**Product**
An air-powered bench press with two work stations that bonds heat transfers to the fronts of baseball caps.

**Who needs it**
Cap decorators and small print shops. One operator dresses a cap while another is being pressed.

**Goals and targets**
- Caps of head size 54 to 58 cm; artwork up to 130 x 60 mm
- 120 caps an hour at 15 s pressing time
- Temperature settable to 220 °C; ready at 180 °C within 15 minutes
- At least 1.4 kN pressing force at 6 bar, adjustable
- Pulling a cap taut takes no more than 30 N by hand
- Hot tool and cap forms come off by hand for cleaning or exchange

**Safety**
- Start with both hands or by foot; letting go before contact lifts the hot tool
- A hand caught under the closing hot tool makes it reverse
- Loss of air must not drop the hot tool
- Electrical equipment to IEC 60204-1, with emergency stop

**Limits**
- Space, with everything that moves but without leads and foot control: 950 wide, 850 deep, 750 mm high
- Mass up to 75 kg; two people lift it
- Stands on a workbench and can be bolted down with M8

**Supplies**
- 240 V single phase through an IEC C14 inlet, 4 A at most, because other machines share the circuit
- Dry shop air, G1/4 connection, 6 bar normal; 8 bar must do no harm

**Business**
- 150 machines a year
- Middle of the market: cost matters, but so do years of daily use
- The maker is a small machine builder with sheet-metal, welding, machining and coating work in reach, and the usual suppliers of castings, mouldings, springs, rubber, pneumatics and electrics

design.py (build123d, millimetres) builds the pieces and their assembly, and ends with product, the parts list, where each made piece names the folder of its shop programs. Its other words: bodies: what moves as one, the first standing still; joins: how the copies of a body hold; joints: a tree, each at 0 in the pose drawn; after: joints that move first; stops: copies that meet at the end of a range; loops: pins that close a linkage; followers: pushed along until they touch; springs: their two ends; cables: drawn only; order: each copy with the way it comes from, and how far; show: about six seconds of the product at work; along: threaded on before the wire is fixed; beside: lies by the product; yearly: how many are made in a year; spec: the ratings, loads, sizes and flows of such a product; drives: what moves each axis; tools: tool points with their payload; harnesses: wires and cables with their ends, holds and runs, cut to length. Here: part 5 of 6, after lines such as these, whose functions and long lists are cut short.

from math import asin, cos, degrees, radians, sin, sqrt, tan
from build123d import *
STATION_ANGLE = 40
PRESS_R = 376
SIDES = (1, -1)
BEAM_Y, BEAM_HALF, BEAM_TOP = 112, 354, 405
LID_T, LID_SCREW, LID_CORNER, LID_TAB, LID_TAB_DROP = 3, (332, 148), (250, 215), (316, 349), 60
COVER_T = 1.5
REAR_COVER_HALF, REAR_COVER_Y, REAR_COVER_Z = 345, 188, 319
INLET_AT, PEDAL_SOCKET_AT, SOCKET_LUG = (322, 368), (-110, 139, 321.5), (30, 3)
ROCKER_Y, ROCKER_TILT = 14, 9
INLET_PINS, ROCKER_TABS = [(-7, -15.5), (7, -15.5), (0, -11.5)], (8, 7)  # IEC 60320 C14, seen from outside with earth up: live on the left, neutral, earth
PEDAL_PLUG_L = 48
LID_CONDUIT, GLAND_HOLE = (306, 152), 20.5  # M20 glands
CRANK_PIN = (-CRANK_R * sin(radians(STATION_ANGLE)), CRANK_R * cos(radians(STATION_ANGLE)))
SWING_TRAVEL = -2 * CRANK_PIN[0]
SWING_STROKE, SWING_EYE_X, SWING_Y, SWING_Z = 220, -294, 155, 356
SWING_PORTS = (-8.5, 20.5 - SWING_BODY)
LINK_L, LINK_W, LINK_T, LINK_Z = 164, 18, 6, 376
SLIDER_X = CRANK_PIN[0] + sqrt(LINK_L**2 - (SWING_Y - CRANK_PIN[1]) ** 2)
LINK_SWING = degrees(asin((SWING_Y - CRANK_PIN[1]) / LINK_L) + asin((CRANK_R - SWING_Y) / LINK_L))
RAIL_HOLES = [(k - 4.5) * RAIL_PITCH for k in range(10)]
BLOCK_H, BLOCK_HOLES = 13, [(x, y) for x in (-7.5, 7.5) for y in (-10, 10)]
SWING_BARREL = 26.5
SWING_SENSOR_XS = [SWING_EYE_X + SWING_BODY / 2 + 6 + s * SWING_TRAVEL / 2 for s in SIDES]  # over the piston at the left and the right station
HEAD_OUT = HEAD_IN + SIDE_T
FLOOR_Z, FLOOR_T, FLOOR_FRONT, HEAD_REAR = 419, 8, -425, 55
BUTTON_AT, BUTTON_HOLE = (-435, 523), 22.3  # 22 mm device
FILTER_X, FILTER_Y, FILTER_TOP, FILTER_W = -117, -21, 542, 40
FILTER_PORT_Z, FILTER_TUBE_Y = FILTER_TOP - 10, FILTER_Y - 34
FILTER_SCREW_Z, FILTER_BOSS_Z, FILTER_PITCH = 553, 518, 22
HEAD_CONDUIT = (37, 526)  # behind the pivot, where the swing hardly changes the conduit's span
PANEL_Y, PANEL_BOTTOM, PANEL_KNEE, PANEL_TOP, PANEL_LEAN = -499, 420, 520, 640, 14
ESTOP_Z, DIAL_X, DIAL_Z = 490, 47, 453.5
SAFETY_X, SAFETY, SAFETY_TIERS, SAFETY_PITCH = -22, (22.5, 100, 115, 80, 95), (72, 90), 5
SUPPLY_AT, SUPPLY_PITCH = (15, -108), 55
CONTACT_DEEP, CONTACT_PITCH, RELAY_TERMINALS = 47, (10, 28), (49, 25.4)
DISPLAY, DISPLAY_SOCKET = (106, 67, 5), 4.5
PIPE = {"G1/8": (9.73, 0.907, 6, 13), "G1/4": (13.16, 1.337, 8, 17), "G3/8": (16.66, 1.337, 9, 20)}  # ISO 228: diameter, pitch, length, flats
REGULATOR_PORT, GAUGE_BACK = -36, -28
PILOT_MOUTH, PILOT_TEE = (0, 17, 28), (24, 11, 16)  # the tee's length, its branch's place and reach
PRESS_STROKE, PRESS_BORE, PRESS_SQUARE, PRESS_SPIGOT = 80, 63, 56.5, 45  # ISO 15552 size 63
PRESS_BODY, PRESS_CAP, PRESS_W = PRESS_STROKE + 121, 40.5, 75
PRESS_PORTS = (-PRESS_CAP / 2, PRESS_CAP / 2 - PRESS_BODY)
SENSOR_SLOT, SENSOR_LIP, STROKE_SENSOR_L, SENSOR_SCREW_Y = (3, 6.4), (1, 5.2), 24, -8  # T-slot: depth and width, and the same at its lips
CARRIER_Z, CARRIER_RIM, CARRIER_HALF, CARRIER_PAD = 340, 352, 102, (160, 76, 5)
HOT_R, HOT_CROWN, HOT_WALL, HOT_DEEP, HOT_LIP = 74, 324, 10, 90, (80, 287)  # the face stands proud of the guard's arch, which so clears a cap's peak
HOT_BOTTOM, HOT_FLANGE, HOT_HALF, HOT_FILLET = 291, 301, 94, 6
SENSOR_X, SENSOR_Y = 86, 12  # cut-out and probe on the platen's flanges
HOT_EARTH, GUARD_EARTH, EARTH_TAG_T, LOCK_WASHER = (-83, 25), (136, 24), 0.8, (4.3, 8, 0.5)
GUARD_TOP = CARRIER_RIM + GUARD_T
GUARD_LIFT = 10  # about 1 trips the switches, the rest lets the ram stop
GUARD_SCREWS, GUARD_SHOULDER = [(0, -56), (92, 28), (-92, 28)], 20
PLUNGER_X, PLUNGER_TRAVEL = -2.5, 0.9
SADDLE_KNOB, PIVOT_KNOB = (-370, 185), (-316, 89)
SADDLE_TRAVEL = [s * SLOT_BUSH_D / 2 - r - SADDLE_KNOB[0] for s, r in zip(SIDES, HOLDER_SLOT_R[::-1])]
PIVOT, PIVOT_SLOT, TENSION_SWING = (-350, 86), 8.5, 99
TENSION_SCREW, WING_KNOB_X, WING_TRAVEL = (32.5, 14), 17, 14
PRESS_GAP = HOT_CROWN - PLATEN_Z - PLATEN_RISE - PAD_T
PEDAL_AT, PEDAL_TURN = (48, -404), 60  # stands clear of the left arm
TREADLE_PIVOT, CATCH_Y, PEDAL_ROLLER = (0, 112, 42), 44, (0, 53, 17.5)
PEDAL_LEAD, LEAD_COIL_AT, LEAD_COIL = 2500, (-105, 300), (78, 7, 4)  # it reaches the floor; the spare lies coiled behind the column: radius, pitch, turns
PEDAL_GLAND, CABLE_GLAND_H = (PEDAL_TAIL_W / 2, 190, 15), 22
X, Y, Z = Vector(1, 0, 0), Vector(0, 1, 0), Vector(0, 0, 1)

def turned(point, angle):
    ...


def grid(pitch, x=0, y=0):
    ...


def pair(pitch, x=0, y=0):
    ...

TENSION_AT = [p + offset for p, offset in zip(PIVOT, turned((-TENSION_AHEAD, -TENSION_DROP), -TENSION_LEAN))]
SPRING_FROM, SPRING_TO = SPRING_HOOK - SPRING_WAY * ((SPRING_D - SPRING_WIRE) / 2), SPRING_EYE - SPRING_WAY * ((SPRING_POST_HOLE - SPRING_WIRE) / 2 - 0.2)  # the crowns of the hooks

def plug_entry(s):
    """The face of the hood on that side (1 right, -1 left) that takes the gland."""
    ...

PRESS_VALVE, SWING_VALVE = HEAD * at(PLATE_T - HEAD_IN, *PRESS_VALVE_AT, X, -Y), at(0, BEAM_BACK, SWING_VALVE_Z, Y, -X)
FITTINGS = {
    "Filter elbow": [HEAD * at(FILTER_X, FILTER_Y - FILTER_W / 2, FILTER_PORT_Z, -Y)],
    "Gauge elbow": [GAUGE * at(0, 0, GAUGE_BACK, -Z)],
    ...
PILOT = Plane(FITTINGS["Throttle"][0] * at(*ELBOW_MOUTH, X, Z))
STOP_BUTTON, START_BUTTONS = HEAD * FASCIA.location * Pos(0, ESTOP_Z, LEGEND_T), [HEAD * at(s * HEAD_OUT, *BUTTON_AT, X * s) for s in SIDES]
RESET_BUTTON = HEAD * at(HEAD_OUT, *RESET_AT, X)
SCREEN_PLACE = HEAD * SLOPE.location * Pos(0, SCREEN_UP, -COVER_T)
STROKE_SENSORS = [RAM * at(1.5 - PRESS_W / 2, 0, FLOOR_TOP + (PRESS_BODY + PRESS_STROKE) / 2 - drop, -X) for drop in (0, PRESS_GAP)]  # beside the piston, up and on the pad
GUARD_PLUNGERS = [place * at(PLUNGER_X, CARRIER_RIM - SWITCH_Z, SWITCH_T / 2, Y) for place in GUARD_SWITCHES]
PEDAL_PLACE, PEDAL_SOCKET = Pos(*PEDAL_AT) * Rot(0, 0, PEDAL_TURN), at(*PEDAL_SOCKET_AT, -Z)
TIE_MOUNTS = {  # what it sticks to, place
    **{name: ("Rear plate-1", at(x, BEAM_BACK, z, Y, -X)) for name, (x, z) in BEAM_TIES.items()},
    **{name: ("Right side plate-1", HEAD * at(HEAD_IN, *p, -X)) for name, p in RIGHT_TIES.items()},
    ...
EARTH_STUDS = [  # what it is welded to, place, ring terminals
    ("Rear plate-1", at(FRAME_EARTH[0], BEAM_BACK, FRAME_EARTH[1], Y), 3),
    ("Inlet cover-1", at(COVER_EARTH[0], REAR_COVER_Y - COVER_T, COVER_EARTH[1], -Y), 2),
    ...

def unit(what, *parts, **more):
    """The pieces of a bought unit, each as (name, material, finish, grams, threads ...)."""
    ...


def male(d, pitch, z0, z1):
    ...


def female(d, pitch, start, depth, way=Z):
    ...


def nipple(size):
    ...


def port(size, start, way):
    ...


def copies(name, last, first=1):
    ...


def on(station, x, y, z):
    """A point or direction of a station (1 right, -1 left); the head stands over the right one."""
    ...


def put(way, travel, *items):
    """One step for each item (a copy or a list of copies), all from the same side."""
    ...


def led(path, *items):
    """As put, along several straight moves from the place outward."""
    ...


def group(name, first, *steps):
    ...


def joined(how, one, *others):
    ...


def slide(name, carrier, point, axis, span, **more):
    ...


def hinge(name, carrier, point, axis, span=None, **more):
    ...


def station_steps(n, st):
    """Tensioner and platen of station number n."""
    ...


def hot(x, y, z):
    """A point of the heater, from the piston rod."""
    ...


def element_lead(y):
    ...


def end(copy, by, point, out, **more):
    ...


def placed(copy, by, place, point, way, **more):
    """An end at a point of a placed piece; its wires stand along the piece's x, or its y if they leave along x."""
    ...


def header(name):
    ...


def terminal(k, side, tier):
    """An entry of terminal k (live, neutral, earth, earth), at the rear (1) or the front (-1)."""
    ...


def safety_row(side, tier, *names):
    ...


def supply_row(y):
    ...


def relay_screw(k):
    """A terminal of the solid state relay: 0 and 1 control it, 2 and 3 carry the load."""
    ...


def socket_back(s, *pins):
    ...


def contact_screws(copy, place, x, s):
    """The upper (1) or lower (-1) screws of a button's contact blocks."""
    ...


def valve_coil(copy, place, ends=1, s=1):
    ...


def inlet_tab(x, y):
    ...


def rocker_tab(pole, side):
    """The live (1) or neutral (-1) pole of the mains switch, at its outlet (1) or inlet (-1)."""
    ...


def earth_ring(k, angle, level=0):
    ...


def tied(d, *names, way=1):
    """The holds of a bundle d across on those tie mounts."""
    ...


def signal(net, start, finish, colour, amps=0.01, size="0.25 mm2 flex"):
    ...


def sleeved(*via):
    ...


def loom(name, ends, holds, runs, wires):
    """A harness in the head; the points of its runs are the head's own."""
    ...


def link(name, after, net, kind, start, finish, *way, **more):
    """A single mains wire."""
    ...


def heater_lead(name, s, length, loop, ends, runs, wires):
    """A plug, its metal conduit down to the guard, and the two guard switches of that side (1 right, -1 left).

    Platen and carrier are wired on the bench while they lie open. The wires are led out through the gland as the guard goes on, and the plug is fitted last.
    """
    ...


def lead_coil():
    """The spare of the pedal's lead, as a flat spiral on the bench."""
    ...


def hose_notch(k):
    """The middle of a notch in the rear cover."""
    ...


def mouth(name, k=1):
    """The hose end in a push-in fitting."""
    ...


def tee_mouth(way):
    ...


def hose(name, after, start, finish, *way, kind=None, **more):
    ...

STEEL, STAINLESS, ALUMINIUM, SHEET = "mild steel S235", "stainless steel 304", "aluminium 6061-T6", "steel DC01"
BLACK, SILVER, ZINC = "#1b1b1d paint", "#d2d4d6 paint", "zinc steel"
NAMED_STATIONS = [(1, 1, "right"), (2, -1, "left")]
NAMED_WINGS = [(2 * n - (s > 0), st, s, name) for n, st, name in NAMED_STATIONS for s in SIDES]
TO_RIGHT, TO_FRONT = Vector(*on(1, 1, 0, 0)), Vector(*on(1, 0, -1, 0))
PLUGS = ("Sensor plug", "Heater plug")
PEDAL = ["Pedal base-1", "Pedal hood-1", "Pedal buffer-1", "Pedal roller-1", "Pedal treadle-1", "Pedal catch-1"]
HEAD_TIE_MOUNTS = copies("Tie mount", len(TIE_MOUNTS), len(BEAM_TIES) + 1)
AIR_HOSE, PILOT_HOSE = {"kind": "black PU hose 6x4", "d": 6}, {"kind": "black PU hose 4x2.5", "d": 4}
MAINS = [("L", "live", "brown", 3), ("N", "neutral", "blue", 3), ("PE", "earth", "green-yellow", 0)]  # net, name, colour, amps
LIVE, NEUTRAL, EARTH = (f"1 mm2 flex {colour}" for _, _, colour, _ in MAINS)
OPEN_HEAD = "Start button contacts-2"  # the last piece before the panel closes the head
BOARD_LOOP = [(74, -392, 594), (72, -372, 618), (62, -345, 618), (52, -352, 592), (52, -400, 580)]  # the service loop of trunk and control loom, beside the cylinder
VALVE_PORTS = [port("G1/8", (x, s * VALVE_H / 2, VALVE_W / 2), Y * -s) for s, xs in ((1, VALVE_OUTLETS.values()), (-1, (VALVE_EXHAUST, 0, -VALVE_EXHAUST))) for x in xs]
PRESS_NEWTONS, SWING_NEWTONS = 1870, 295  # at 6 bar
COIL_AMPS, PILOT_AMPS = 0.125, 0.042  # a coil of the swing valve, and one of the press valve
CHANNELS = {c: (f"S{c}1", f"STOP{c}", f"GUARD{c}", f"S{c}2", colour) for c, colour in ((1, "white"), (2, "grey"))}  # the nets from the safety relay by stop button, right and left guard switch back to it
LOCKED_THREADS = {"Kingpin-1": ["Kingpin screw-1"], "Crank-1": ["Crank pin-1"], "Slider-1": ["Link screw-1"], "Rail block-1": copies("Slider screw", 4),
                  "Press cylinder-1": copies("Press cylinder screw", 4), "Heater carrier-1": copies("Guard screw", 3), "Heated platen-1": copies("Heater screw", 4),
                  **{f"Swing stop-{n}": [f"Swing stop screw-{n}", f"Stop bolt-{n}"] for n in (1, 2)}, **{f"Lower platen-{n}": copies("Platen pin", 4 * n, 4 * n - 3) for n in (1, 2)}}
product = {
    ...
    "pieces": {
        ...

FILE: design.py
        **unit("open grommet, bore 7, for a 10 mm hole in 4 mm plate", ("Hose grommet", "rubber EPDM", "black rubber", 0.6)),
        **unit("nylon cord gland M12 x 1.5, for 3 to 6.5 mm", ("Pedal gland", "PA6", "grey plastic", 4, male(12, 1.5, 0, -8))),
        **unit("self-adhesive cable tie mount 19 x 19", ("Tie mount", "PA6", "black plastic", 0.8)),
        **unit("stainless P-clip with silicone liner, for 2 mm, hole 3.2", ("Wire clip", STAINLESS, "stainless steel", 0.8)),
        **unit("flanged plain bush 8 x 10 x 5.5, flange 15, plastic", ("Link bush", "PA6", "dark grey plastic", 0.4)),
        **unit("flanged sintered bush 15 x 21 x 15, flange 27 x 3", ("Guide bush", "sintered bronze", "bronze", 21)),
        **unit("miniature profile rail 12 x 255 with block", ("Rail", "steel", "steel", 165), ("Rail block", "steel", "steel", 34, *[female(3, 0.5, (*p, BLOCK_H), -3.5) for p in BLOCK_HOLES])),
        **unit("ISO air cylinder 63 x 80, magnetic piston, adjustable cushions, 1870 N at 6 bar",
               ("Press cylinder", "aluminium", "anodised aluminium", 1570, *[female(8, 1.25, (*p, 0), -16) for p in grid((PRESS_SQUARE, PRESS_SQUARE))], *[port("G3/8", (0, PRESS_W / 2, z), -Y) for z in PRESS_PORTS]),
               ("Press rod", "chromed steel C45", "chrome", 620, male(16, 1.5, 37, 69))),
        **unit("round air cylinder 25 x 220, magnetic piston, adjustable cushions, 295 N at 6 bar",
               ("Swing cylinder", "stainless steel 304 and aluminium", "aluminium", 275, *[port("G1/8", (0, 15, z), -Y) for z in SWING_PORTS]),
               ("Swing rod", "stainless steel", "chrome", 210, male(10, 1.25, 28, 50))),
        **unit("pneumatic solenoid valve 2 x 3/2, port 4 normally closed, port 2 normally open, G1/8, 24 V DC 2 x 1 W, spring return", ("Press valve", "aluminium", "aluminium", 120, *VALVE_PORTS)),
        **unit("pneumatic solenoid valve 5/3, spring centred, ports 2 and 4 exhausted in the centre, G1/8, 24 V DC 3 W, two coils", ("Swing valve", "aluminium", "aluminium", 200, *VALVE_PORTS)),
        **unit("air filter G1/4, 5 um, 10 bar, with drain",
               ("Filter head", "aluminium", "#cfc9b4 paint", 130, *[female(13.16, 1.337, (0, s * FILTER_W / 2, FILTER_PORT_Z - FILTER_TOP), -s * 12.5, Y) for s in SIDES],
                *[female(4, 0.7, (FILTER_W / 2, *p), -8, X) for p in pair(FILTER_PITCH, 0, FILTER_BOSS_Z - FILTER_TOP)], female(30, 1, (0, 0, -33), 5), female(6, 1, (0, 0, -28), 8)),
               ("Filter bowl", "PC", "clear", 22, male(30, 1, -33, -28)), ("Filter element", "PP", "white plastic", 6, male(6, 1, -28, -21)), ("Filter drain", "acetal (POM)", "dark grey plastic", 12)),
        **unit("push-in elbow G1/4 for 6 mm hose, 10 bar", ("Filter elbow", "brass and PBT", "#dedbd2 plastic", 18, nipple("G1/4"))),

        **unit("push-in elbow G1/8 for 6 mm hose, low, 10 bar", ("Elbow", "brass and PBT", "#dedbd2 plastic", 11, nipple("G1/8"))),
        **unit("push-in elbow, female G1/8, for 6 mm hose, 10 bar", ("Gauge elbow", "brass and PBT", "#dedbd2 plastic", 13, female(*PIPE["G1/8"][:2], (0, 0, 0), -PIPE["G1/8"][2]))),
        **unit("push-in connector G1/8 for 6 mm hose, 10 bar", ("Straight fitting", "brass", "nickel", 9, nipple("G1/8"))),
        **unit("one-way flow control elbow G3/8 for 6 mm hose, 10 bar", ("Throttle", "brass and PBT", "#dedbd2 plastic", 38, nipple("G3/8"))),
        **unit("straight one-way flow control G1/8 for 6 mm hose, meter-in, swivelling, 10 bar", ("Swing throttle", "brass and PBT", "#dedbd2 plastic", 20, nipple("G1/8"))),
        **unit("pilot-operated check valve with flow control and manual bleed, G3/8 for 6 mm hose, pilot 4 mm, 10 bar", ("Blocking valve", "brass and PBT", "#dedbd2 plastic", 70, nipple("G3/8"))),
        **unit("plug-in run tee for 6 mm hose, branch 4 mm, 10 bar", ("Pilot tee", "PBT", "#dedbd2 plastic", 6)),
        **unit("reed switch for a cylinder's slot, 24 V 0.1 A, two-core lead", ("Stroke sensor", "PA6", "black plastic", 2, female(2.5, 0.45, (0, SENSOR_SCREW_Y, 1.5), -4.3))),
        **unit("screw-in pressure regulator G1/8 for 6 mm hose, 1 to 8 bar", ("Swing regulator", "brass and PBT", "#dedbd2 plastic", 28, nipple("G1/8"))),
        **unit("reed switch for round cylinders, 24 V 0.1 A, two-core lead", ("Swing sensor", "PA6", "black plastic", 3)),
        **unit("sensor band clip for a 25 mm cylinder", ("Sensor band", STAINLESS, "stainless steel", 4), flexible=True),
        **unit("sintered exhaust silencer G1/8 with throttle", ("Silencer", "sintered bronze", "bronze", 7, nipple("G1/8"))),
        **unit("push-in tee for 6 mm hose, with fixing hole, 10 bar", ("Air tee", "PBT", "#dedbd2 plastic", 8)),
        **unit("air coupling plug 7.2, G1/4", ("Air nipple", "brass", "brass", 20, male(13.16, 1.337, 0, -9))),
        **unit("panel air regulator G1/8, 0.5 to 8.5 bar, locking knob", ("Regulator", "aluminium", "#cfc9b4 paint", 140, male(28, 1, 0, 12),
                port("G1/8", (0, 20, REGULATOR_PORT), -Y), port("G1/8", (-20, 0, REGULATOR_PORT), X), port("G1/8", (0, 0, -COVER_T - 45), Z)),
               ("Regulator nut", "acetal (POM)", "#d3cdbf plastic", 5, female(28, 1, (0, 0, 0), 7)), ("Regulator knob", "acetal (POM)", "#cbc5bb plastic", 12)),
        **unit("panel pressure gauge 40, 0 to 10 bar, G1/8", ("Gauge case", "steel", "chrome", 60, male(40, 1, 0, -12), male(*PIPE["G1/8"][:2], -20, GAUGE_BACK)), ("Gauge dial", "aluminium", "#e9e6dc paint", 3),
               ("Gauge needle", "aluminium", "black paint", 0.2), ("Gauge window", "PC", "clear", 1.2), ("Gauge nut", "PA6", "black plastic", 4, female(40, 1, (0, 0, 0), 6))),
        **unit("emergency stop button 22 mm, 38 mm head, twist release, 2 NC", ("Emergency stop body", "PA6", "black plastic", 14, male(22, 1.5, 0, -13)), ("Emergency stop head", "PA6", "#ee2e24 plastic", 14),
               ("Emergency stop nut", "PA6", "grey plastic", 3, female(22, 1.5, (0, 0, 0), 6)), ("Emergency stop contacts", "PA6", "grey plastic", 28)),
        **unit("yellow legend disc 60", ("Stop legend", "PVC", "#f2c400 plastic", 2.5)),
        **unit("push button 22 mm, momentary, flush, green, 2 NO", ("Start button bezel", "PA6", "#a9adb0 plastic", 12, male(22, 1.5, 0, -13)), ("Start button cap", "PC", "#35b650 plastic", 2.5),
               ("Start button nut", "PA6", "grey plastic", 3, female(22, 1.5, (0, 0, 0), 6)), ("Start button contacts", "PA6", "grey plastic", 28)),
        **unit("push button 22 mm, momentary, flush, blue, 2 NO", ("Reset button bezel", "PA6", "#a9adb0 plastic", 12, male(22, 1.5, 0, -13)), ("Reset button cap", "PC", "#1f5fc0 plastic", 2.5),
               ("Reset button nut", "PA6", "grey plastic", 3, female(22, 1.5, (0, 0, 0), 6)), ("Reset button contacts", "PA6", "grey plastic", 28)),
        **unit("TFT display module 4.3 inch with touch glass, serial, 5 V 1.25 W", ("Touch screen", "glass", "#16222e plastic", 70)),
        **unit("IEC appliance inlet with switch and fuse, C14, 10 A, snap-in, 1.5 mm", ("Mains inlet", "PA6 V0", "black plastic", 27), ("Mains rocker", "PC", "red plastic", 1.5)),
        **unit("panel socket M12, 4 pins", ("Pedal socket", "brass", "nickel", 12, male(12, 1, 0, -12), female(12, 1, (0, 0, 3), 8)), ("Pedal socket nut", "brass", "nickel", 2, female(12, 1, (0, 0, 0), 3))),
        **unit("straight cable plug M12, 4 pins", ("Pedal plug", "TPU and brass", "black plastic", 14, male(12, 1, 4, 11))),
        **unit("mounting rail 35 x 7.5, 100 long", ("Device rail", "steel", ZINC, 35)),
        **unit("two-channel safety relay with monitored manual reset, 24 V DC 2 W, 2 NO 6 A 250 V", ("Safety relay", "PA6-GF30 V0", "yellow plastic", 193)),
        **unit("four-wire terminal for 35 mm rail, 2.5 mm2, 24 A 500 V", ("Rail terminal", "PA6-GF30 V0", "light grey plastic", 11)),
        **unit("four-wire earth terminal for 35 mm rail, 2.5 mm2, its foot bonded to the rail", ("Earth terminal", "PA6-GF30 V0", "#8fbf2f plastic", 16)),
        **unit("snap-on end clip for 35 mm rail", ("Rail end clip", "PA6 V0", "grey plastic", 5)),
        **unit("solid state relay 25 A, 24 to 380 V AC, control 3 to 32 V DC", ("Solid state relay", "potted plastic on aluminium", "white plastic", 103)),  # sits on thermal paste
        **unit("enclosed power supply 24 V 25 W, 1.1 A, 78 x 51 x 28", ("Power supply", "aluminium", "aluminium", 200, *[female(3, 0.5, (*p, 0), 4) for p in pair(SUPPLY_PITCH)])),
        **unit("heavy-duty connector 21 x 21, 7 poles, 10 A 250 V, panel housing and angled hood", ("Heater socket", "zinc", "#8d9094 paint", 35),
               *[(name, "zinc", "#8d9094 paint", 75, female(20, 1.5, plug_entry(s).origin, -10, plug_entry(s).z_dir)) for name, s in zip(PLUGS, SIDES)]),
        **unit("brass gland M20 for flexible metal conduit, nickel plated", ("Plug gland", "brass", "nickel", 36, male(20, 1.5, 0, -8))),
        **unit("brass gland M20 for flexible metal conduit", ("Guard gland", "brass", "brass", 36, male(20, 1.5, 0, -8))),
        **unit("fitting M20 for corrugated conduit", ("Conduit fitting", "PA6", "black plastic", 12, male(20, 1.5, 0, -10))),
        **unit("gland lock nut M20 x 1.5", *[(name, "brass", "nickel", 6, female(20, 1.5, (0, 0, 0), 4)) for name in ("Gland nut", "Fitting nut")]),
        **unit("curved mica heating element 240 V 600 W, steel sheath", ("Heating element", "mica and steel", "steel", 150)),
        **unit("ceramic over-temperature cut-out 260 C, opens when hot, 10 A 250 V", ("Thermal cut-out", "ceramic", "white paint", 9)),
        **unit("PT100 surface probe, 400 C", ("Temperature probe", "stainless steel", "stainless steel", 8)),
        **unit("heat-resistant microswitch, pin plunger, 1 A 30 V DC, 150 C", ("Guard switch", "PPS-GF40", "black plastic", 2), ("Guard plunger", "PPS-GF40", "red plastic", 0.02)),
        **unit("glass-fibre insulating mat 3 mm, 550 C, cut to size", ("Heater mat", "glass fibre", "white paint", 6)),
        **unit("foot switch with hood and toe catch, 1 NO + 1 NC", ("Pedal base", "PA6-GF30", "#8e8a86 plastic", 520, female(12, 1.5, PEDAL_GLAND, -9, X)), ("Pedal hood", "PC-ABS", "#f8cc00 plastic", 300),
               ("Pedal treadle", "PA6-GF30", "#b4b6b9 plastic", 60), ("Pedal catch", "PA6", "black plastic", 7), ("Pedal buffer", "PA6", "black plastic", 7), ("Pedal roller", "acetal (POM)", "white plastic", 1.2)),
    },
    "bodies": {
        "frame": [],
        "head": [f"{name}-1" for name in (
            "Head floor", "Hub", "Crank", "Crank pin", "Crank pin clip", "Head deck", "Bulkhead", "Right side plate", "Left side plate", "Lower bearing cup", "Upper bearing cup", "Upper seal", "Badge", "Top cover", "Front panel",
            "Vent baffle", "Overlay", "Head sign", "Touch screen", "Control board", "Stop legend", "Emergency stop body", "Emergency stop nut", "Emergency stop contacts", "Gauge case", "Gauge dial", "Gauge needle", "Gauge window", "Gauge nut",
            "Regulator", "Regulator nut", "Filter bracket", "Filter head", "Filter bowl", "Filter element", "Filter drain", "Filter elbow", "Air nipple", "Press valve", "Valve plate", "Gear plate", "Device rail", "Safety relay",
            "Solid state relay", "Power supply", "Press cylinder", "Guide bush", "Gauge elbow", "Air tee", "Tee screw", "Throttle", "Blocking valve", "Pilot tee", "Hose grommet", *PLUGS,
            "Reset button bezel", "Reset button nut", "Reset button contacts")]
        + [c for name in ("Cheek", "Handle", "Badge rivet", "Upper panel screw", "Lower panel screw", "Start button bezel", "Start button nut", "Start button contacts", "Filter bracket screw", "Filter screw",
                          "Press valve screw", "Valve plate screw", "Device rail screw", "Relay screw", "Supply screw", "Rail end clip", "Heater socket", "Plug gland", "Straight fitting", "Silencer",
                          "Rail terminal", "Earth terminal", "Stroke sensor", "Sensor screw") for c in copies(name, 2)]
        + [c for name in ("Handle screw", "Cover clinch nut", "Cover screw", "Panel clinch nut", "Board standoff", "Board screw", "Gear plate screw", "Gear clinch nut", "Socket screw", "Press cylinder screw", "Elbow") for c in copies(name, 4)]
        + ["Conduit fitting-2", "Fitting nut-2", *copies("Earth stud", 5, 3), *copies("Earth nut", 5, 3), *HEAD_TIE_MOUNTS],
        "slider": ["Slider-1", "Rail block-1", "Swing rod-1", "Swing rod nut-1", "Link screw-1", *copies("Slider screw", 4)],
        "link": ["Link-1", *copies("Link bush", 2)],
        "heater": [f"{name}-1" for name in ("Press rod", "Guide rod", "Guide rod nut", "Rod plate", "Rod washer", "Rod lock washer", "Heat barrier", "Mount plate", "Heater carrier", "Heated platen", "Heating element", "Clamp sheet",
                                            "Heater mat", "Thermal cut-out", "Earth lock washer", "Platen earth screw", "Temperature probe", "Probe screw")]
        + [c for name, count in (("Rod nut", 2), ("Mount stud", 3), ("Mount washer", 3), ("Mount nut", 3), ("Heater knob", 2), ("Heater post", 4), ("Heater washer", 4), ("Heater screw", 4), ("Cut-out screw", 2),
                                 ("Guard switch", 4), ("Element pin", 2), ("Switch screw", 8), ("Wire clip", 2), ("Clip screw", 2), ("Guard screw", 3), ("Guard spring", 3)) for c in copies(name, count)],
        "guard": ["Guard-1", "Right guard box-1", "Left guard box-1", *copies("Guard rivet", 6), *copies("Guard gland", 2), *copies("Gland nut", 2), "Earth stud-6", "Earth nut-6",
                  *copies("Terminal cover", 2), *copies("Terminal cover screw", 4)],
        **{f"plunger {k}": [f"Guard plunger-{k}"] for k, _ in enumerate(GUARD_PLUNGERS, 1)},
        **{f"{name} tensioner": [f"Tension plate-{n}", *copies("Grip", 2 * n, 2 * n - 1), *copies("Wing guide", 2 * n, 2 * n - 1), *copies("Wing guide screw", 4 * n, 4 * n - 3)] for n, _, name in NAMED_STATIONS},
        **{f"{name} platen": [f"Saddle-{n}", f"Lower platen-{n}", f"Pad-{n}", f"Slot bush-{n}", f"Guide sleeve-{n}", *copies("Platen pin", 4 * n, 4 * n - 3),
                              *[c for piece in ("Platen knob", "Saddle knob", "Saddle clinch nut") for c in copies(piece, 2 * n, 2 * n - 1)]] for n, _, name in NAMED_STATIONS},
        **{f"wing {k}": [f"Wing-{k}", f"Wing knob-{k}"] for k, *_ in NAMED_WINGS},
        "emergency stop": ["Emergency stop head-1"],
        **{f"{name} start": [f"Start button cap-{n}"] for n, _, name in NAMED_STATIONS},
        "reset": ["Reset button cap-1"],
        "pressure knob": ["Regulator knob-1"],
        "mains switch": ["Mains rocker-1"],
        "treadle": ["Pedal treadle-1", "Pedal catch-1"],
    },
    "joins": [
        *joined("weld", "Base plate-1", "Column-1", "Rear plate-1", *[c for name in ("Inner arm plate", "Outer arm plate", "Column rib", "Bar gusset") for c in copies(name, 2)]),  # MIG, stitched: along the arms 70 on and 60 off, with a leg of 5
        *joined("weld", "Column-1", "Column web-1", "Column cap-1", *[c for name in ("Inner arm plate", "Outer arm plate", "Column rib", "Arm cover") for c in copies(name, 2)]),
        *[j for n in (1, 2) for j in joined("weld", f"Arm cover-{n}", f"Inner arm plate-{n}", f"Outer arm plate-{n}")],
        *joined("weld", "Rear plate-1", "Column cap-1", "Cylinder lug-1", "Socket lug-1", *[c for name in ("Column rib", "Bar gusset", "Lid lug") for c in copies(name, 2)], *copies("Cover post", 4)),
        *joined("weld", "Carrying bar-1", *copies("Bar gusset", 2)),
        *[[f"Spring post-{n}", f"Arm cover-{n}", "weld"] for n in (1, 2)],  # TIG
        *joined("weld", "Inlet cover-1", "Inlet shield-1"),  # spot welds
        *joined("weld", "Front panel-1", "Vent baffle-1"),  # spot welds
        *[[f"Earth stud-{k}", host, "weld"] for k, (host, *_) in enumerate(EARTH_STUDS, 1)],  # stud welds
        *[[f"Tie mount-{k}", host, "glue"] for k, (host, _) in enumerate(TIE_MOUNTS.values(), 1)],  # adhesive pads
        *[j for k in (1, 2) for j in joined("clamp", f"Sensor band-{k}", "Swing cylinder-1", f"Swing sensor-{k}")],
        *joined("press", "Throttle-1", "Pilot tee-1"),  # its stem is held by a push-in collet
        *joined("weld", "Hub-1", "Head floor-1", "Head deck-1", "Crank-1"),
        *joined("weld", "Bulkhead-1", "Head floor-1", "Head deck-1"),
        *[j for side in ("Right", "Left") for j in joined("weld", f"{side} side plate-1", "Head floor-1", "Head deck-1", "Bulkhead-1")],
        *joined("press", "Hub-1", "Lower bearing cup-1", "Upper bearing cup-1", "Upper seal-1"),
        *joined("press", "Crank hood-1", *copies("Hood standoff", 2)),
        *joined("press", "Kingpin-1", "Lower bearing cone-1", "Upper bearing cone-1"),
        *joined("press", "Kingpin-1", "Lower seal-1"),  # the felt is stretched on the collar and drawn as fitted
        *joined("press", "Guide plate-1", *copies("Rail stop pin", 2)),
        *joined("press", "Link-1", *copies("Link bush", 2)),  # sold oversize for an H7 bore and drawn as fitted
        *joined("press", "Head floor-1", "Guide bush-1"),  # sold as r6 and drawn as fitted
        *joined("press", "Top cover-1", *copies("Cover clinch nut", 4)),
        *joined("press", "Front panel-1", *copies("Panel clinch nut", 4), *copies("Board standoff", 4)),
        *joined("press", "Gear plate-1", *copies("Gear clinch nut", 4)),
        *[[f"Pivot plate-{k}", f"Pivot clinch nut-{k}", "press"] for k in range(1, 5)],
        *[j for n in (1, 2) for j in joined("press", f"Saddle-{n}", *copies("Saddle clinch nut", 2 * n, 2 * n - 1))],
        *joined("press", "Mount plate-1", *copies("Mount stud", 3)),  # studs of the hardened kind, for stainless sheet
        *[j for n in (1, 2) for j in joined("press", f"Tension plate-{n}", *copies("Grip", 2 * n, 2 * n - 1))],  # the soft grip is stretched by 0.5 and sinks in behind the barbs
        *joined("glue", "Front panel-1", "Overlay-1", "Head sign-1", "Touch screen-1"),  # adhesive film
        *[[f"Pad-{n}", f"Lower platen-{n}", "glue"] for n in (1, 2)],  # RTV silicone
        *[j for host, screws in LOCKED_THREADS.items() for j in joined("glue", host, *screws)],  # medium thread locker, the 340 C grade on the heater
        *joined("snap", "Mains inlet-1", "Inlet cover-1"),
        *joined("clamp", "Device rail-1", *copies("Rail end clip", 2)),
        *[[f"{name}-1", f"Heater socket-{k}", "snap"] for k, name in enumerate(PLUGS, 1)],  # a locking lever that goes over centre
        *joined("snap", "Filter bowl-1", "Filter drain-1"),  # sold sealed and clipped into the bowl
        *joined("crimp", "Gauge case-1", "Gauge dial-1", "Gauge window-1"),
        *joined("press", "Gauge dial-1", "Gauge needle-1"),  # the needle sits on the spindle of the gauge's movement and turns with it
    ],
    "joints": [
        hinge("swing", "frame", (0, 0, FLOOR_Z), Z, [-2 * STATION_ANGLE, 0], moves="head"),
        slide("slider", "frame", (SLIDER_X, SWING_Y, SWING_Z), X, [0, SWING_TRAVEL]),
        hinge("link", "slider", (SLIDER_X, SWING_Y, LINK_Z), Z, [-LINK_SWING, 0]),
        slide("press", "head", on(1, 0, -PRESS_R, FLOOR_Z), -Z, [0, PRESS_STROKE], moves="heater"),
        slide("guard", "heater", on(1, 0, -PRESS_R, GUARD_TOP), Z, [0, GUARD_LIFT]),
        *[slide(f"plunger {k}", "heater", place.position, Z, [0, PLUNGER_TRAVEL]) for k, place in enumerate(GUARD_PLUNGERS, 1)],
        *[hinge(f"{name} tensioner", "frame", on(st, 0, *PIVOT), on(st, -1, 0, 0), [0, TENSION_SWING]) for _, st, name in NAMED_STATIONS],
        *[slide(f"{name} platen", "frame", on(st, 0, *SADDLE_KNOB), on(st, 0, 1, 0), SADDLE_TRAVEL, lifts_off=True, holds_by=[f"Saddle knob-{2 * n - (st > 0)}", f"Outer arm plate-{n}"]) for n, st, name in NAMED_STATIONS],
        *[slide(f"wing {k}", f"{name} tensioner", on(st, s * WING_KNOB_X, *TENSION_AT), on(st, s, 0, 0), [0, WING_TRAVEL], holds_by=[f"Wing knob-{k}", f"Tension plate-{(k + 1) // 2}"]) for k, st, s, name in NAMED_WINGS],
        slide("emergency stop", "head", on(1, 0, PANEL_Y, ESTOP_Z), -TO_FRONT, [0, 5]),
        *[slide(f"{name} start", "head", on(1, s * HEAD_OUT, *BUTTON_AT), TO_RIGHT * -s, [0, 4]) for _, s, name in NAMED_STATIONS],
        slide("reset", "head", RESET_BUTTON.position, -TO_RIGHT, [0, 4]),
        hinge("pressure knob", "head", on(1, DIAL_X, PANEL_Y, DIAL_Z), -TO_FRONT, holds_by=["Regulator knob-1", "Regulator-1"]),  # several turns between stops, pushed in to lock
        hinge("mains switch", "frame", (INLET_AT[0], REAR_COVER_Y + 2, INLET_AT[1] + ROCKER_Y), Z, [0, 2 * ROCKER_TILT]),
        hinge("treadle", "frame", Vector(*PEDAL_AT) + Vector(*turned(TREADLE_PIVOT, PEDAL_TURN)), turned((1, 0, 0), PEDAL_TURN), [0, 8.5]),
    ],
    "loops": [{"between": ["link", "head"], "at": [*CRANK_PIN, LINK_Z], "axis": [0, 0, 1]}],
    "followers": [{"joint": f"plunger {k}", "between": [f"Guard plunger-{k}", "Guard-1"], "toward": 1} for k, _ in enumerate(GUARD_PLUNGERS, 1)],
    "stops": [
        {"joint": "swing", "at": 0, "between": ["Crank-1", "Stop bolt-2"]},
        {"joint": "swing", "at": -2 * STATION_ANGLE, "between": ["Crank-1", "Stop bolt-1"]},
        {"joint": "guard", "at": 0, "between": ["Guard-1", "Heater carrier-1"]},
        *[{"joint": "guard", "at": GUARD_LIFT, "between": [cover, "Heater carrier-1"]} for cover in copies("Terminal cover", 2)],
        *[{"joint": f"{name} tensioner", "at": 0, "between": [f"Tension plate-{n}", f"Pivot plate-{2 * n - 1}"]} for n, _, name in NAMED_STATIONS],
        *[{"joint": f"{name} tensioner", "at": TENSION_SWING, "between": [f"Tension plate-{n}", f"Outer arm plate-{n}"]} for n, _, name in NAMED_STATIONS],
        *[{"joint": f"{name} platen", "at": a, "between": [f"Slot bush-{n}", f"Outer arm plate-{n}"]} for n, st, name in NAMED_STATIONS for a in SADDLE_TRAVEL],
        *[{"joint": f"wing {k}", "at": a, "between": [f"Wing knob-{k}", f"Tension plate-{(k + 1) // 2}"]} for k, *_ in NAMED_WINGS for a in (0, WING_TRAVEL)],
    ],
    "springs": [
        *[{"copy": f"Guard spring-{k}", "from": ["guard", on(1, x, y - PRESS_R, GUARD_TOP)], "to": ["heater", on(1, x, y - PRESS_R, CARRIER_RIM + GUARD_SHOULDER)]} for k, (x, y) in enumerate(GUARD_SCREWS, 1)],
        *[{"copy": f"Tension spring-{n}", "from": [f"{name} tensioner", on(st, *SPRING_FROM)], "to": ["frame", on(st, *SPRING_TO)]} for n, st, name in NAMED_STATIONS],
    ],
    "drives": [
        {"joint": "swing", "by": ["Swing cylinder-1", "Swing rod-1"], "rated": 27, "peak": 36, "speed": 40, "brake": False},  # at 6 and 8 bar, pulling on the crank's shortest arm
        {"joint": "press", "by": ["Press cylinder-1", "Press rod-1"], "rated": PRESS_NEWTONS, "peak": 2490, "speed": 80, "brake": False},  # the speed is that of the lift, closing is throttled to 20; the blocking valve holds the heater in place of a brake
    ],
    "tools": [{"on": "Heated platen-1", "at": on(1, 0, -PRESS_R, HOT_CROWN), "payload_kg": 0},
              *[{"on": f"Pad-{n}", "at": on(st, 0, -PRESS_R, HOT_CROWN - PRESS_GAP), "payload_kg": 0.2} for n, st, _ in NAMED_STATIONS]],
    # Supplies: mains 240 V 3 A, from the inlet (fuse T4 A, two-pole switch) by a sheathed cable in the trunk to the rail terminals; 24 V 1.1 A from the power supply, fused 1 A on the control board; air at 6 bar from the filter.
    # Heating element, 600 W: safety relay 13-14, solid state relay, heater loom, left plug, heater lead, cut-out, all in the live. Temperature probe: sensor lead, right plug, probe lead, J3.
    # Press valve and solid state relay: J1, by the control loom. Swing valve: J2, by the trunk. Their 24 V (SAFE) passes safety relay 23-24.
    # The valves' share of it (RUN) also passes the board's start relay, which both start buttons in series or the pedal must hold until 0.4 s after the lower stroke sensor reports, when the platen lies on the pad; it drops after each cycle and is read back.
    # Press valve: at rest port 2 feeds the rod side and port 4 vents the cap side, so the heater rises. Coil 14 feeds the cap side too, and the heater closes on the rod's area alone, with 190 N and its weight.
    # Coil 12 vents the rod side for the full force; its supply (FULL) comes only through the relay that the lower stroke sensor pulls in, which then holds itself as long as coil 14 is on.
    # Without air the blocking valve holds the heater up, until its bleed button is pressed.
    # Swing valve: coil 14 feeds port 4 and the rod side (to the right), coil 12 port 2 and the cap side (to the left). At rest both sides are vented, and the head can be pushed by hand.
    # The swing is throttled both ways, in by the swing throttles and out by the silencers, so it starts gently from empty. Pulling the air coupling isolates and vents the supply.
    # Stop button and a guard switch at each end: in series in each of the safety relay's two channels, by the safety loom and the two metal conduits. A trip lasts until the reset button (S33-S34) is pressed and let go.
    # Start buttons: J4. Touch screen: J5. Stroke sensors: J6. Swing sensors and both contacts of the pedal: J2, by the trunk.
    # Earth: inlet, inlet cover, frame and lid, trunk, earth terminals; from there gear plate, power supply, head, front panel, top cover, heated platen and guard.
    # Every lead and hose of the front panel has a service loop, and is connected with the panel drawn 140 forward.
    "harnesses": [
        heater_lead("Heater lead", -1, 280, [(-165, -365, 474), (-172, -405, 474), (-160, -425, 446), (-138, -408, 410)],
                    {"limit in": end("Thermal cut-out-1", "flag", hot(-SENSOR_X - 5, -3, HOT_FLANGE + 19), TO_FRONT, after="Cut-out screw-2"),
                     "limit out": end("Thermal cut-out-1", "flag", hot(-SENSOR_X + 5, -3, HOT_FLANGE + 19), TO_FRONT, after="Cut-out screw-2"),
                     "element": end("Heating element-1", "lead", element_lead(-21), on(1, -1, 0, 1), pins={"1": element_lead(-17), "2": element_lead(-25)}, after="Heating element-1"),
                     "earth": end("Platen earth screw-1", "ring M4", hot(*HOT_EARTH, HOT_FLANGE + LOCK_WASHER[2]), on(1, *turned((-1, 0, 0), 35)), row=[0, 0, 1], after="Platen earth screw-1")},
                    [["gland", 90, hot(-112, -24, 316), "limit in"], ["gland", 118, hot(-105, -28, 324), hot(-78, -27, 326), "element"], ["element", 32, "limit out"], ["gland", 99, hot(-122, 2, 312), "earth"]],
                    [["HEAT", "plug.1", "limit in.1", "0.75 mm2 PTFE 600 V brown", 2.5], ["LIMIT", "limit out.1", "element.1", "0.75 mm2 PTFE 600 V brown", 2.5],
                     ["N", "plug.2", "element.2", "0.75 mm2 PTFE 600 V blue", 2.5]]),
        heater_lead("Sensor lead", 1, 275, [(208, -338, 468), (225, -368, 456), (208, -396, 432), (176, -400, 412), (143, -392, 395)],
                    {"probe": end("Temperature probe-1", "lead", hot(SENSOR_X, SENSOR_Y - 22, HOT_FLANGE + 2.5), TO_FRONT, row=list(TO_RIGHT), pitch=2, after="Probe screw-1"),
                     "earth": {**earth_ring(6, 180), "after": "Earth stud-6"}},
                    [["gland", 111, hot(112, -28, 311), "probe"], ["gland", 95, hot(126, 2, 326), hot(115, 20, 336), "earth"]],
                    [["PT100A", "plug.1", "probe.1", "0.25 mm2 PTFE red", 0.001], ["PT100B", "plug.2", "probe.2", "0.25 mm2 PTFE white", 0.001]]),
        {"name": "Trunk", "after": OPEN_HEAD,
         "ends": {"live": rocker_tab(1, 1), "neutral": rocker_tab(-1, 1), "earth": earth_ring(1, 215, 1), "L": terminal(1, 1, 1), "N": terminal(2, 1, 1), "PE": terminal(3, 1, 1),
                  "tee": tee_mouth(X), "valve": mouth("Swing regulator"), "board": {**header("trunk"), "fitted_in_place": True},
                  "to right": valve_coil("Swing valve-1", SWING_VALVE, 2, -1), "to left": valve_coil("Swing valve-1", SWING_VALVE, 2),
                  **{name: end(f"Swing sensor-{k + 1}", "lead", (SWING_SENSOR_XS[k] + 12, SWING_Y + SWING_BARREL / 2 + 3, SWING_Z), X, row=list(Z), pitch=1.6) for k, name in enumerate(("at left", "at right"))},
                  "pedal": placed("Pedal socket-1", "solder", PEDAL_SOCKET, (0, 0, -12), -Z, pitch=3.5),
                  "tails": {"by": "strip", "at": [LID_CONDUIT[0] + 5, LID_CONDUIT[1] - 2, 376], "along": [0, 0, 1]},
                  "split": {"by": "strip", "at": on(1, 5, -130, 472), "along": on(1, 0.5, 1, 0.3), "body": "head"}},
         "holds": {"lid": {"by": "Conduit fitting-1", "at": [*LID_CONDUIT, BEAM_TOP + LID_T + 18], "along": [0, 0, 1]},
                   "head": {"by": "Conduit fitting-2", "at": on(1, HEAD_OUT + 18, *HEAD_CONDUIT), "along": list(-TO_RIGHT)},
                   **tied(9.2, "beam outer", "beam inner"), **tied(5.8, "trunk rear", "trunk middle", "trunk front"), **tied(5.7, "deck"), **tied(8.6, "valve drop"), **tied(3.6, "coil left"),
                   **{name: {"tie": "Swing cylinder-1", "at": [x, SWING_Y, SWING_Z - drop], "along": [-1, 0, 0]} for name, x, drop in (("nose", 16, 13.2), ("barrel", -125, 14.7))}},
         "runs": [sleeved("live", 100, [337, 132, 374], [335, 142, 338], [314, 151, 350], "tails"), sleeved("neutral", 95, [332, 130, 376], [330, 138, 342], [312, 146, 352], "tails"), ["earth", 110, [298, 124, 376], [297, 134, 352], [300, 152, 342], "tails"], ["tails", 52, "lid"],
                  {"via": ["lid", 450, [310, 155, 490], [305, 160, 532], [291, 165, 568], [266, 170, 593], [233, 172, 603], [185, 166, 596], [130, 146, 560], "head"], "cover": "conduit 14"},
                  ["head", 154, on(1, 62, 18, 520), on(1, 60, -15, 505), "deck", 100, "split"], *[["split", 40, name] for name in ("L", "N", "PE")],
                  ["head", 176, on(1, 62, 16, 532), on(1, 56, -36, 522), "tee"], ["head", 182, on(1, 66, 14, 538), on(1, 70, -30, 558), "trunk rear", 138, "trunk middle", 133, "trunk front"],
                  sleeved("trunk front", 260, *[on(1, *p) for p in BOARD_LOOP], "board"),
                  ["lid", 150, [304, 148, 356], [282, 130, 332], "beam outer", 133, "beam inner"], sleeved("beam inner", 74, hose_notch(2), "valve drop"),
                  ["valve drop", 136, [54, 136, 268], [46, 156, 236], "valve"],
                  sleeved("valve drop", 100, [70, 124, 281], [102, 126, 275], "to right"),
                  sleeved("valve drop", 148, [44, 124, 279], [0, 136, 286], "coil left", 74, [-104, 125, 277], "to left"),
                  ["beam inner", 115, [60, 145, 330], "nose", 146, [-10, 155, 334], "barrel", 118, [-180, 174, 345], "at right"],
                  ["nose", 70, [0, 172, 338], [-2, 180, 352], "at left"], ["barrel", 85, [-146, 145, 342], [-132, 130, 356], [-113, 134, 354], "pedal"]],
         "cables": [{**AIR_HOSE, "from": "tee", "to": "valve"},
                    {"kind": "3x0.75 robot cable", "d": 5.7, "from": "tails", "to": "split", "cores": [[net, str(k), str(k), colour, amps] for k, (net, _, colour, amps) in enumerate(MAINS, 1)]}],
         "wires": [*[[net, *ends, f"0.75 mm2 flex {colour}", amps] for k, (net, name, colour, amps) in enumerate(MAINS, 1) for ends in ((f"{name}.1", f"tails.{k}"), (f"split.{k}", f"{net}.1"))],
                   signal("PEDAL_UP", "board.11", "pedal.3", "yellow"),
                   *[signal(net, f"board.{2 * k + pin}", f"{name}.{pin}", colour, amps)
                     for k, (name, feed, colours, amps) in enumerate((("to right", "RUN", ("orange", "violet"), COIL_AMPS), ("to left", "RUN", ("orange", "grey"), COIL_AMPS), ("at right", "+24V", ("red", "white"), 0.01),
                                                                      ("at left", "+24V", ("red", "pink"), 0.01), ("pedal", "+24V", ("red", "black"), 0.01)))
                     for pin, net, colour in zip((1, 2), (feed, name.upper().replace(" ", "_")), colours)]]},
        {"name": "Pedal cable", "after": "Pedal gland-1",
         "ends": {"plug": placed("Pedal socket-1", "M12 4", PEDAL_SOCKET, (0, 0, PEDAL_PLUG_L), Z, drawn="Pedal plug-1"),
                  "switch": placed("Pedal base-1", "screw", PEDAL_PLACE, Vector(*PEDAL_GLAND) - X * 10, X, pitch=2)},
         "holds": {"gland": {"by": "Pedal gland-1", "at": list((PEDAL_PLACE * Pos(Vector(*PEDAL_GLAND) + X * 15)).position), "along": list(turned((1, 0, 0), PEDAL_TURN))}},
         "runs": [["switch", 23, "gland", PEDAL_LEAD, [-62, -205, 5], [-35, 0, 3], [-30, 170, 3], *lead_coil(), [-65, 245, 25], [-65, 210, 90], [-100, 160, 190], "plug"]],
         "cables": [{"kind": "3x0.34 cable", "d": 4.7, "from": "plug", "to": "switch", "cores": [["+24V", "1", "1", "brown", 0.02], ["PEDAL", "2", "2", "white", 0.02], ["PEDAL_UP", "3", "3", "blue", 0.01]]}]},
        link("Live link", "Mains inlet-1", "L_IN", LIVE, inlet_tab(*INLET_PINS[0]), rocker_tab(1, -1), 46),
        link("Neutral link", "Mains inlet-1", "N_IN", NEUTRAL, inlet_tab(*INLET_PINS[1]), rocker_tab(-1, -1), 46),
        link("Inlet earth", "Mains inlet-1", "PE", EARTH, inlet_tab(*INLET_PINS[2]), earth_ring(2, 110), 85, [308, 138, 352], [297, 165, 362]),
        link("Frame earth", "Earth nut-1", "PE", EARTH, earth_ring(1, 130), earth_ring(2, 180, 1), 125, [300, 140, 328], [275, 168, 330]),
        link("Lid earth", "Earth nut-1", "PE", EARTH, earth_ring(1, 280, 2), earth_ring(7, 0), 80),
        link("Head earth", OPEN_HEAD, "PE", EARTH, terminal(4, -1, 0), earth_ring(3, 90), 90, on(1, 45, -232, 440), "gear plate", 90, holds=tied(2.5, "gear plate")),
        link("Panel earth", OPEN_HEAD, "PE", EARTH, earth_ring(3, -90, 1), earth_ring(4, 0), 230, *[on(1, *p) for p in ((76, -395, 440), (78, -372, 468), (78, -385, 492), (76, -420, 485), (72, -432, 440))]),
        link("Guard earth", OPEN_HEAD, "PE", EARTH, terminal(4, -1, 1), socket_back(1, 7), 101, on(1, 40, -255, 462)),
        link("Cover earth", OPEN_HEAD, "PE", EARTH, terminal(4, 1, 1), earth_ring(5, 90), 115, on(1, 30, -146, 472), on(1, 78, -146, 484), "roof earth", 145, on(1, 70, -165, 555), on(1, 50, -195, 570),
             holds=tied(2.5, "roof earth")),
        loom("Supply loom", {"L": terminal(1, 1, 0), "N": terminal(2, 1, 0), "PE": terminal(3, 1, 0), "supply": supply_row(-10)}, {},
             [[name, length, (25, -146, 446), (68, -138, 447), "supply"] for name, length in (("L", 120), ("N", 115), ("PE", 110))],
             [["L", "L.1", "supply.1", LIVE, 0.3], ["N", "N.1", "supply.2", NEUTRAL, 0.3], ["PE", "PE.1", "supply.3", EARTH]]),
        loom("Heater loom", {"L": terminal(1, -1, 1), "N": terminal(2, -1, 1), "PE": terminal(3, -1, 1), "contact": safety_row(-1, 0, "14", None, None, "13"),
                             "relay in": relay_screw(2), "relay out": relay_screw(3), "socket": socket_back(-1, 1, 2, 7)},
             {"fork": {"at": on(1, -16, -258, 466), "along": on(1, -1, -0.4, 0)}},
             [*[[name, 45, "fork"] for name in ("L", "N", "PE")], ["contact", 60, (-2, -256, 486), "fork"],
              ["fork", 70, (-58, -256, 460), "relay in"], ["fork", 80, (-58, -286, 460), "relay out"], ["fork", 76, "socket"]],
             [["L", "L.1", "contact.13", LIVE, 2.5], ["L_SAFE", "contact.14", "relay in.1", LIVE, 2.5], ["HEAT", "relay out.1", "socket.1", LIVE, 2.5],
              ["N", "N.1", "socket.2", NEUTRAL, 2.5], ["PE", "PE.1", "socket.7", EARTH]]),
        loom("Control loom", {"board": header("control"), "supply": supply_row(12), "relay": safety_row(1, 1, "A1", "A2", "23", "24"), "valve": valve_coil("Press valve-1", PRESS_VALVE),
                              "drive plus": relay_screw(0), "drive minus": relay_screw(1)},
             {**tied(5.8, "loom front"), **tied(5.2, "loom middle"), **tied(4.3, "loom rear"), **tied(3.1, "valve lead"), "fork": {"at": on(1, 36, -274, 478), "along": [0, 0, -1]}},
             [sleeved("board", 260, *[(-x, y, z) for x, y, z in BOARD_LOOP[::-1]], "loom front"),
              ["loom front", 108, "loom middle", 93, "loom rear", 125, (-45, -112, 545), "relay"], ["loom rear", 290, (-50, -105, 550), (-15, -98, 472), (66, -86, 466), "supply"],
              ["loom middle", 55, "valve lead", 94, (-82, -221, 500), "valve"], ["loom front", 255, (-55, -305, 585), (15, -282, 575), "fork"], ["fork", 42, "drive plus"], ["fork", 42, "drive minus"]],
             [signal("+24V_IN", "supply.2", "board.1", "red", 0.6), signal("GND", "supply.1", "board.2", "black", 0.6), signal("GND", "board.3", "relay.A2", "black", 0.1),
              signal("+24V", "board.4", "relay.A1", "red", 0.1), signal("+24V", "board.5", "relay.23", "red", 0.35), signal("SAFE", "relay.24", "board.6", "orange", 0.35),
              signal("RUN", "board.7", "valve.1", "orange", PILOT_AMPS), signal("PRESS", "board.8", "valve.2", "violet", 2 * PILOT_AMPS), signal("FULL", "board.11", "valve.3", "yellow", PILOT_AMPS),
              signal("SAFE", "board.9", "drive plus.1", "orange"), signal("HEATER", "board.10", "drive minus.1", "grey")]),
        loom("Safety loom", {"relay": safety_row(-1, 1, "S11", "S12", "S21", "S22"), "guard 1": socket_back(1, 3, 4, 5, 6), "guard 2": socket_back(-1, 3, 4, 5, 6),
                             **{name: contact_screws("Emergency stop contacts-1", STOP_BUTTON, 0, s) for name, s in zip(("stop in", "stop out"), SIDES)}},
             {"fork": {"at": on(1, SAFETY_X, -272, 505), "along": on(1, 0, -0.5, -1)}, **tied(3.5, "floor rear", "floor front")},
             [["relay", 35, "fork", 120, (-32, -305, 480), (-58, -312, 445), "floor rear", 73, "floor front"], ["fork", 140, (15, -295, 486), (55, -286, 466), "guard 1"], ["fork", 85, (-50, -282, 478), "guard 2"],
              ["floor front", 240, (-74, -428, 448), (-76, -385, 462), (-70, -385, 490), (-42, -420, 494), (-15, -428, 504), "stop in"],
              ["floor front", 225, (-58, -426, 446), (-56, -382, 450), (-50, -382, 474), (-40, -422, 476), (-12, -428, 474), "stop out"]],
             [signal(net, start, finish, colour, 0.05) for c, (*nets, colour) in CHANNELS.items()
              for net, start, finish in zip(nets, (f"relay.S{c}1", f"stop out.{c}", f"guard 1.{2 * c + 2}", f"guard 2.{2 * c + 2}"), (f"stop in.{c}", f"guard 1.{2 * c + 1}", f"guard 2.{2 * c + 1}", f"relay.S{c}2"))]),
        loom("Reset lead", {"relay": safety_row(1, 0, None, None, "S33", "S34"),
                            **{role: contact_screws("Reset button contacts-1", RESET_BUTTON, CONTACT_PITCH[0] / 2, s) for role, s in zip(("in", "out"), SIDES)}}, tied(2.9, "reset"),
             [["relay", 148, (0, -120, 508), (55, -150, 520), "reset"], ["reset", 146, (40, -255, 552), (20, -288, 559), "in"], ["reset", 144, (40, -255, 535), (20, -288, 531), "out"]],
             [signal("S33", "relay.S33", "in.1", "yellow", 0.05), signal("S34", "out.1", "relay.S34", "pink", 0.05)]),

        loom("Start lead", {"board": header("start"), **{f"{name} {role}": contact_screws(f"Start button contacts-{n}", START_BUTTONS[n - 1], 0, s)
                                                         for n, _, name in NAMED_STATIONS for role, s in zip(("in", "out"), SIDES)}}, {},
             [["board", 210, (s * x, -430, 580), (s * (x + 8), -424, top), (s * (x + 14), -420, 575), f"{name} {role}"] for _, s, name in NAMED_STATIONS for role, x, top in (("in", 18, 618), ("out", 6, 605))],
             [wire for k, (name, pole, feed, net) in enumerate((("right", 1, "+24V", "START_R"), ("left", 1, "+24V", "START_L"), ("right", 2, "SAFE", "ONE_HAND"), ("left", 2, "ONE_HAND", "BOTH_HANDS")), 1)
              for wire in (signal(feed, f"board.{2 * k - 1}", f"{name} in.{pole}", ("red", "orange")[pole - 1]), signal(net, f"{name} out.{pole}", f"board.{2 * k}", ("white", "violet")[pole - 1]))]),
        loom("Stroke lead", {"board": header("stroke"), **{name: placed(f"Stroke sensor-{k + 1}", "lead", STROKE_SENSORS[k], (0, 9, 1.5), Z, pitch=1.6) for k, name in enumerate(("top", "pad"))}}, {},
             [["board", 255, (-46, -412, 556), (-56, -335, 552), (-64, -325, 572), "top"], ["board", 255, (-44, -414, 548), (-52, -335, 538), (-62, -335, 512), "pad"]],
             [signal("+24V", "board.1", "top.1", "red"), signal("AT_TOP", "top.2", "board.2", "white"), signal("RUN", "board.4", "pad.1", "orange"), signal("AT_PAD", "pad.2", "board.5", "pink")]),
        loom("Probe lead", {"board": header("probe"), "socket": socket_back(1, 1, 2)}, tied(2.9, "probe", way=-1),
             [{"via": ["board", 250, (45, -420, 604), (46, -385, 562), (54, -362, 540), (68, -380, 522), (76, -402, 540), "probe", 146, (72, -300, 505), "socket"], "cover": "twisted"}],
             [signal("PT100A", "socket.1", "board.1", "red", 0.001), signal("PT100B", "socket.2", "board.2", "white", 0.001)]),
        {"name": "Screen lead", "after": "Control board-1",
         "ends": {"board": header("screen"), "screen": placed("Touch screen-1", "JST PH 4", SCREEN_PLACE, (0, -DISPLAY[1] / 2, -DISPLAY_SOCKET), -Y)},
         "runs": [["board", 55, list((SCREEN_PLACE * Pos(0, -52, -20)).position), "screen"]],
         "wires": [signal(net, f"board.{k}", f"screen.{k}", colour, amps, "AWG24") for k, (net, colour, amps) in enumerate((("+5V", "red", 0.25), ("RXD", "white", 0.01), ("TXD", "yellow", 0.01), ("GND", "black", 0.25)), 1)]},
        hose("Filter hose", "@panel", mouth("Filter elbow"), tee_mouth(-X), 78),
        # The regulator's two hoses each lie in a loop behind the cylinder.
        hose("Regulator hose", OPEN_HEAD, tee_mouth(-Y), mouth("Straight fitting", 1), 140, "air rear", 450,
             *[on(1, *p) for p in ((66, -200, 500), (58, -215, 570), (58, -245, 590), (62, -270, 555), (64, -285, 490), (62, -345, 462))], holds=tied(6, "air rear")),
        hose("Gauge hose", "Straight fitting-1", mouth("Straight fitting", 2), mouth("Gauge elbow"), 38),
        hose("Press valve hose", OPEN_HEAD, mouth("Elbow", 1), mouth("Elbow", 2), 530,
             *[on(1, *p) for p in ((62, -350, 497), (55, -280, 508), (30, -215, 545), (0, -195, 585), (-35, -230, 590), (-60, -235, 550), (-70, -190, 530))]),
        hose("Lift hose", "@panel", mouth("Elbow", 3), mouth("Blocking valve"), 117, on(1, -52, -190, 480), "lift", 120, on(1, -66, -305, 492), holds=tied(6, "lift", way=-1)),
        hose("Press hose", "@panel", mouth("Elbow", 4), placed("Pilot tee-1", "fitting", PILOT.location, (0, 0, PILOT_TEE[0]), Z), 147, on(1, -43, -175, 490), "press", 125, on(1, -62, -305, 526),
             holds=tied(6, "press", way=-1)),
        hose("Pilot hose", "Pilot tee-1", placed("Pilot tee-1", "fitting", PILOT.location, (0, PILOT_TEE[2], PILOT_TEE[1]), Y),
             placed("Blocking valve-1", "fitting", FITTINGS["Blocking valve"][0], PILOT_MOUTH, Y), 135, kind=PILOT_HOSE),
        hose("Swing right hose", "@lid", mouth("Swing throttle", 1), mouth("Elbow", 5), 59, hose_notch(1)),
        hose("Swing left hose", "@lid", mouth("Swing throttle", 2), mouth("Elbow", 6), 111, hose_notch(0), [-45, 125, 333], "hose inner", 113, "hose outer", 71, holds=tied(6, "hose inner", "hose outer")),
    ],
    "beside": [*PEDAL, "Pedal gland-1"],
    "order": [
        group("column", "Column-1", *put(Z, 120, "Column web-1")),
        *[group(f"arm cover {n}", f"Arm cover-{n}", *put(on(st, 0, 1, -1), 70, f"Spring post-{n}")) for n, st, _ in NAMED_STATIONS],
        {"put": ["Base plate-1"]},
        *put(Z, 40, "@column"),
        *[step for n, st, _ in NAMED_STATIONS for step in (*put(on(st, 0, -1, 1), 60, f"Inner arm plate-{n}", f"Outer arm plate-{n}"), *put(Z, 400, f"@arm cover {n}"))],
        *put((0, 1, 1), 60, copies("Column rib", 2)), *put(Z, 30, "Column cap-1"),
        *put(Y, 90, "Rear plate-1", "Earth stud-1", copies("Bar gusset", 2), copies("Lid lug", 2), "Cylinder lug-1", "Socket lug-1", copies("Cover post", 4)), *put(X, 260, "Carrying bar-1"),
        group("kingpin", "Kingpin-1", *put(Z, 170, "Lower seal-1", "Lower bearing cone-1", "Grease nipple-1")),
        *put(Z, 130, "@kingpin"), *put(-Z, 310, "Kingpin washer-1", "Kingpin screw-1"),  # the bare frame lies on its back for these and the feet
        *put(-Z, 30, copies("Foot", 4)), *put(Z, 30, "Rating plate-1", copies("Rating rivet", 4)),
        *[step for last, way in ((2, -Y), (4, Y)) for step in led([Z * 30, way * 120], copies("Foot washer", last, last - 1), copies("Foot nut", last, last - 1))],
        *[step for n, st, _ in NAMED_STATIONS for step in station_steps(n, st)],

        group("head", "Hub-1", *put(Z, 130, "Head floor-1", "Earth stud-3", "Bulkhead-1", "Head deck-1"), *put(-Z, 20, "Crank-1"),
              *put(TO_RIGHT, 30, "Right side plate-1"), *put(-TO_RIGHT, 30, "Left side plate-1"),
              *put(-Z, 40, "Lower bearing cup-1", "Guide bush-1", "Crank pin-1"), *put(Z, 70, "Upper bearing cup-1")),
        *put(Z, 190, "@head"), *put(Z, 70, "Upper bearing cone-1", "Upper seal-1", "Seal sleeve-1", "Pivot lock nut-1"),
        group("crank hood", "Crank hood-1", *put(Z, 20, copies("Hood standoff", 2))),
        *led([Z * 12.5, Y * 170], "@crank hood"), *[step for n, s, _ in NAMED_STATIONS for step in led([Z * -25, X * 120 * s], f"Hood screw-{n}")],

        group("link", "Link-1", *put(Z, 10, "Link bush-1"), *put(-Z, 10, "Link bush-2")),
        *led([Z * -14, Y * 90], "@link"), *put(Y, 30, "Crank pin clip-1"),
        group("guide", "Guide plate-1", *put(Y, 20, "Rail-1", copies("Rail screw", len(RAIL_HOLES))), *put(-X, 80, "Rail block-1"), *put(Y, 20, copies("Rail stop pin", 2))),
        *led([Z * -9, Y * 90], "@guide"), *led([Y * -20, (300, -100, 0)], copies("Guide plate washer", 3), copies("Guide plate bolt", 3)),
        group("swing cylinder", ["Swing cylinder-1", "Swing rod-1"], *put(X, 30, "Swing rod nut-1", "Slider-1"), *put(-Y, 20, copies("Elbow", 6, 5)),
              *put(Y, 40, copies("Swing sensor", 2), copies("Sensor band", 2))),
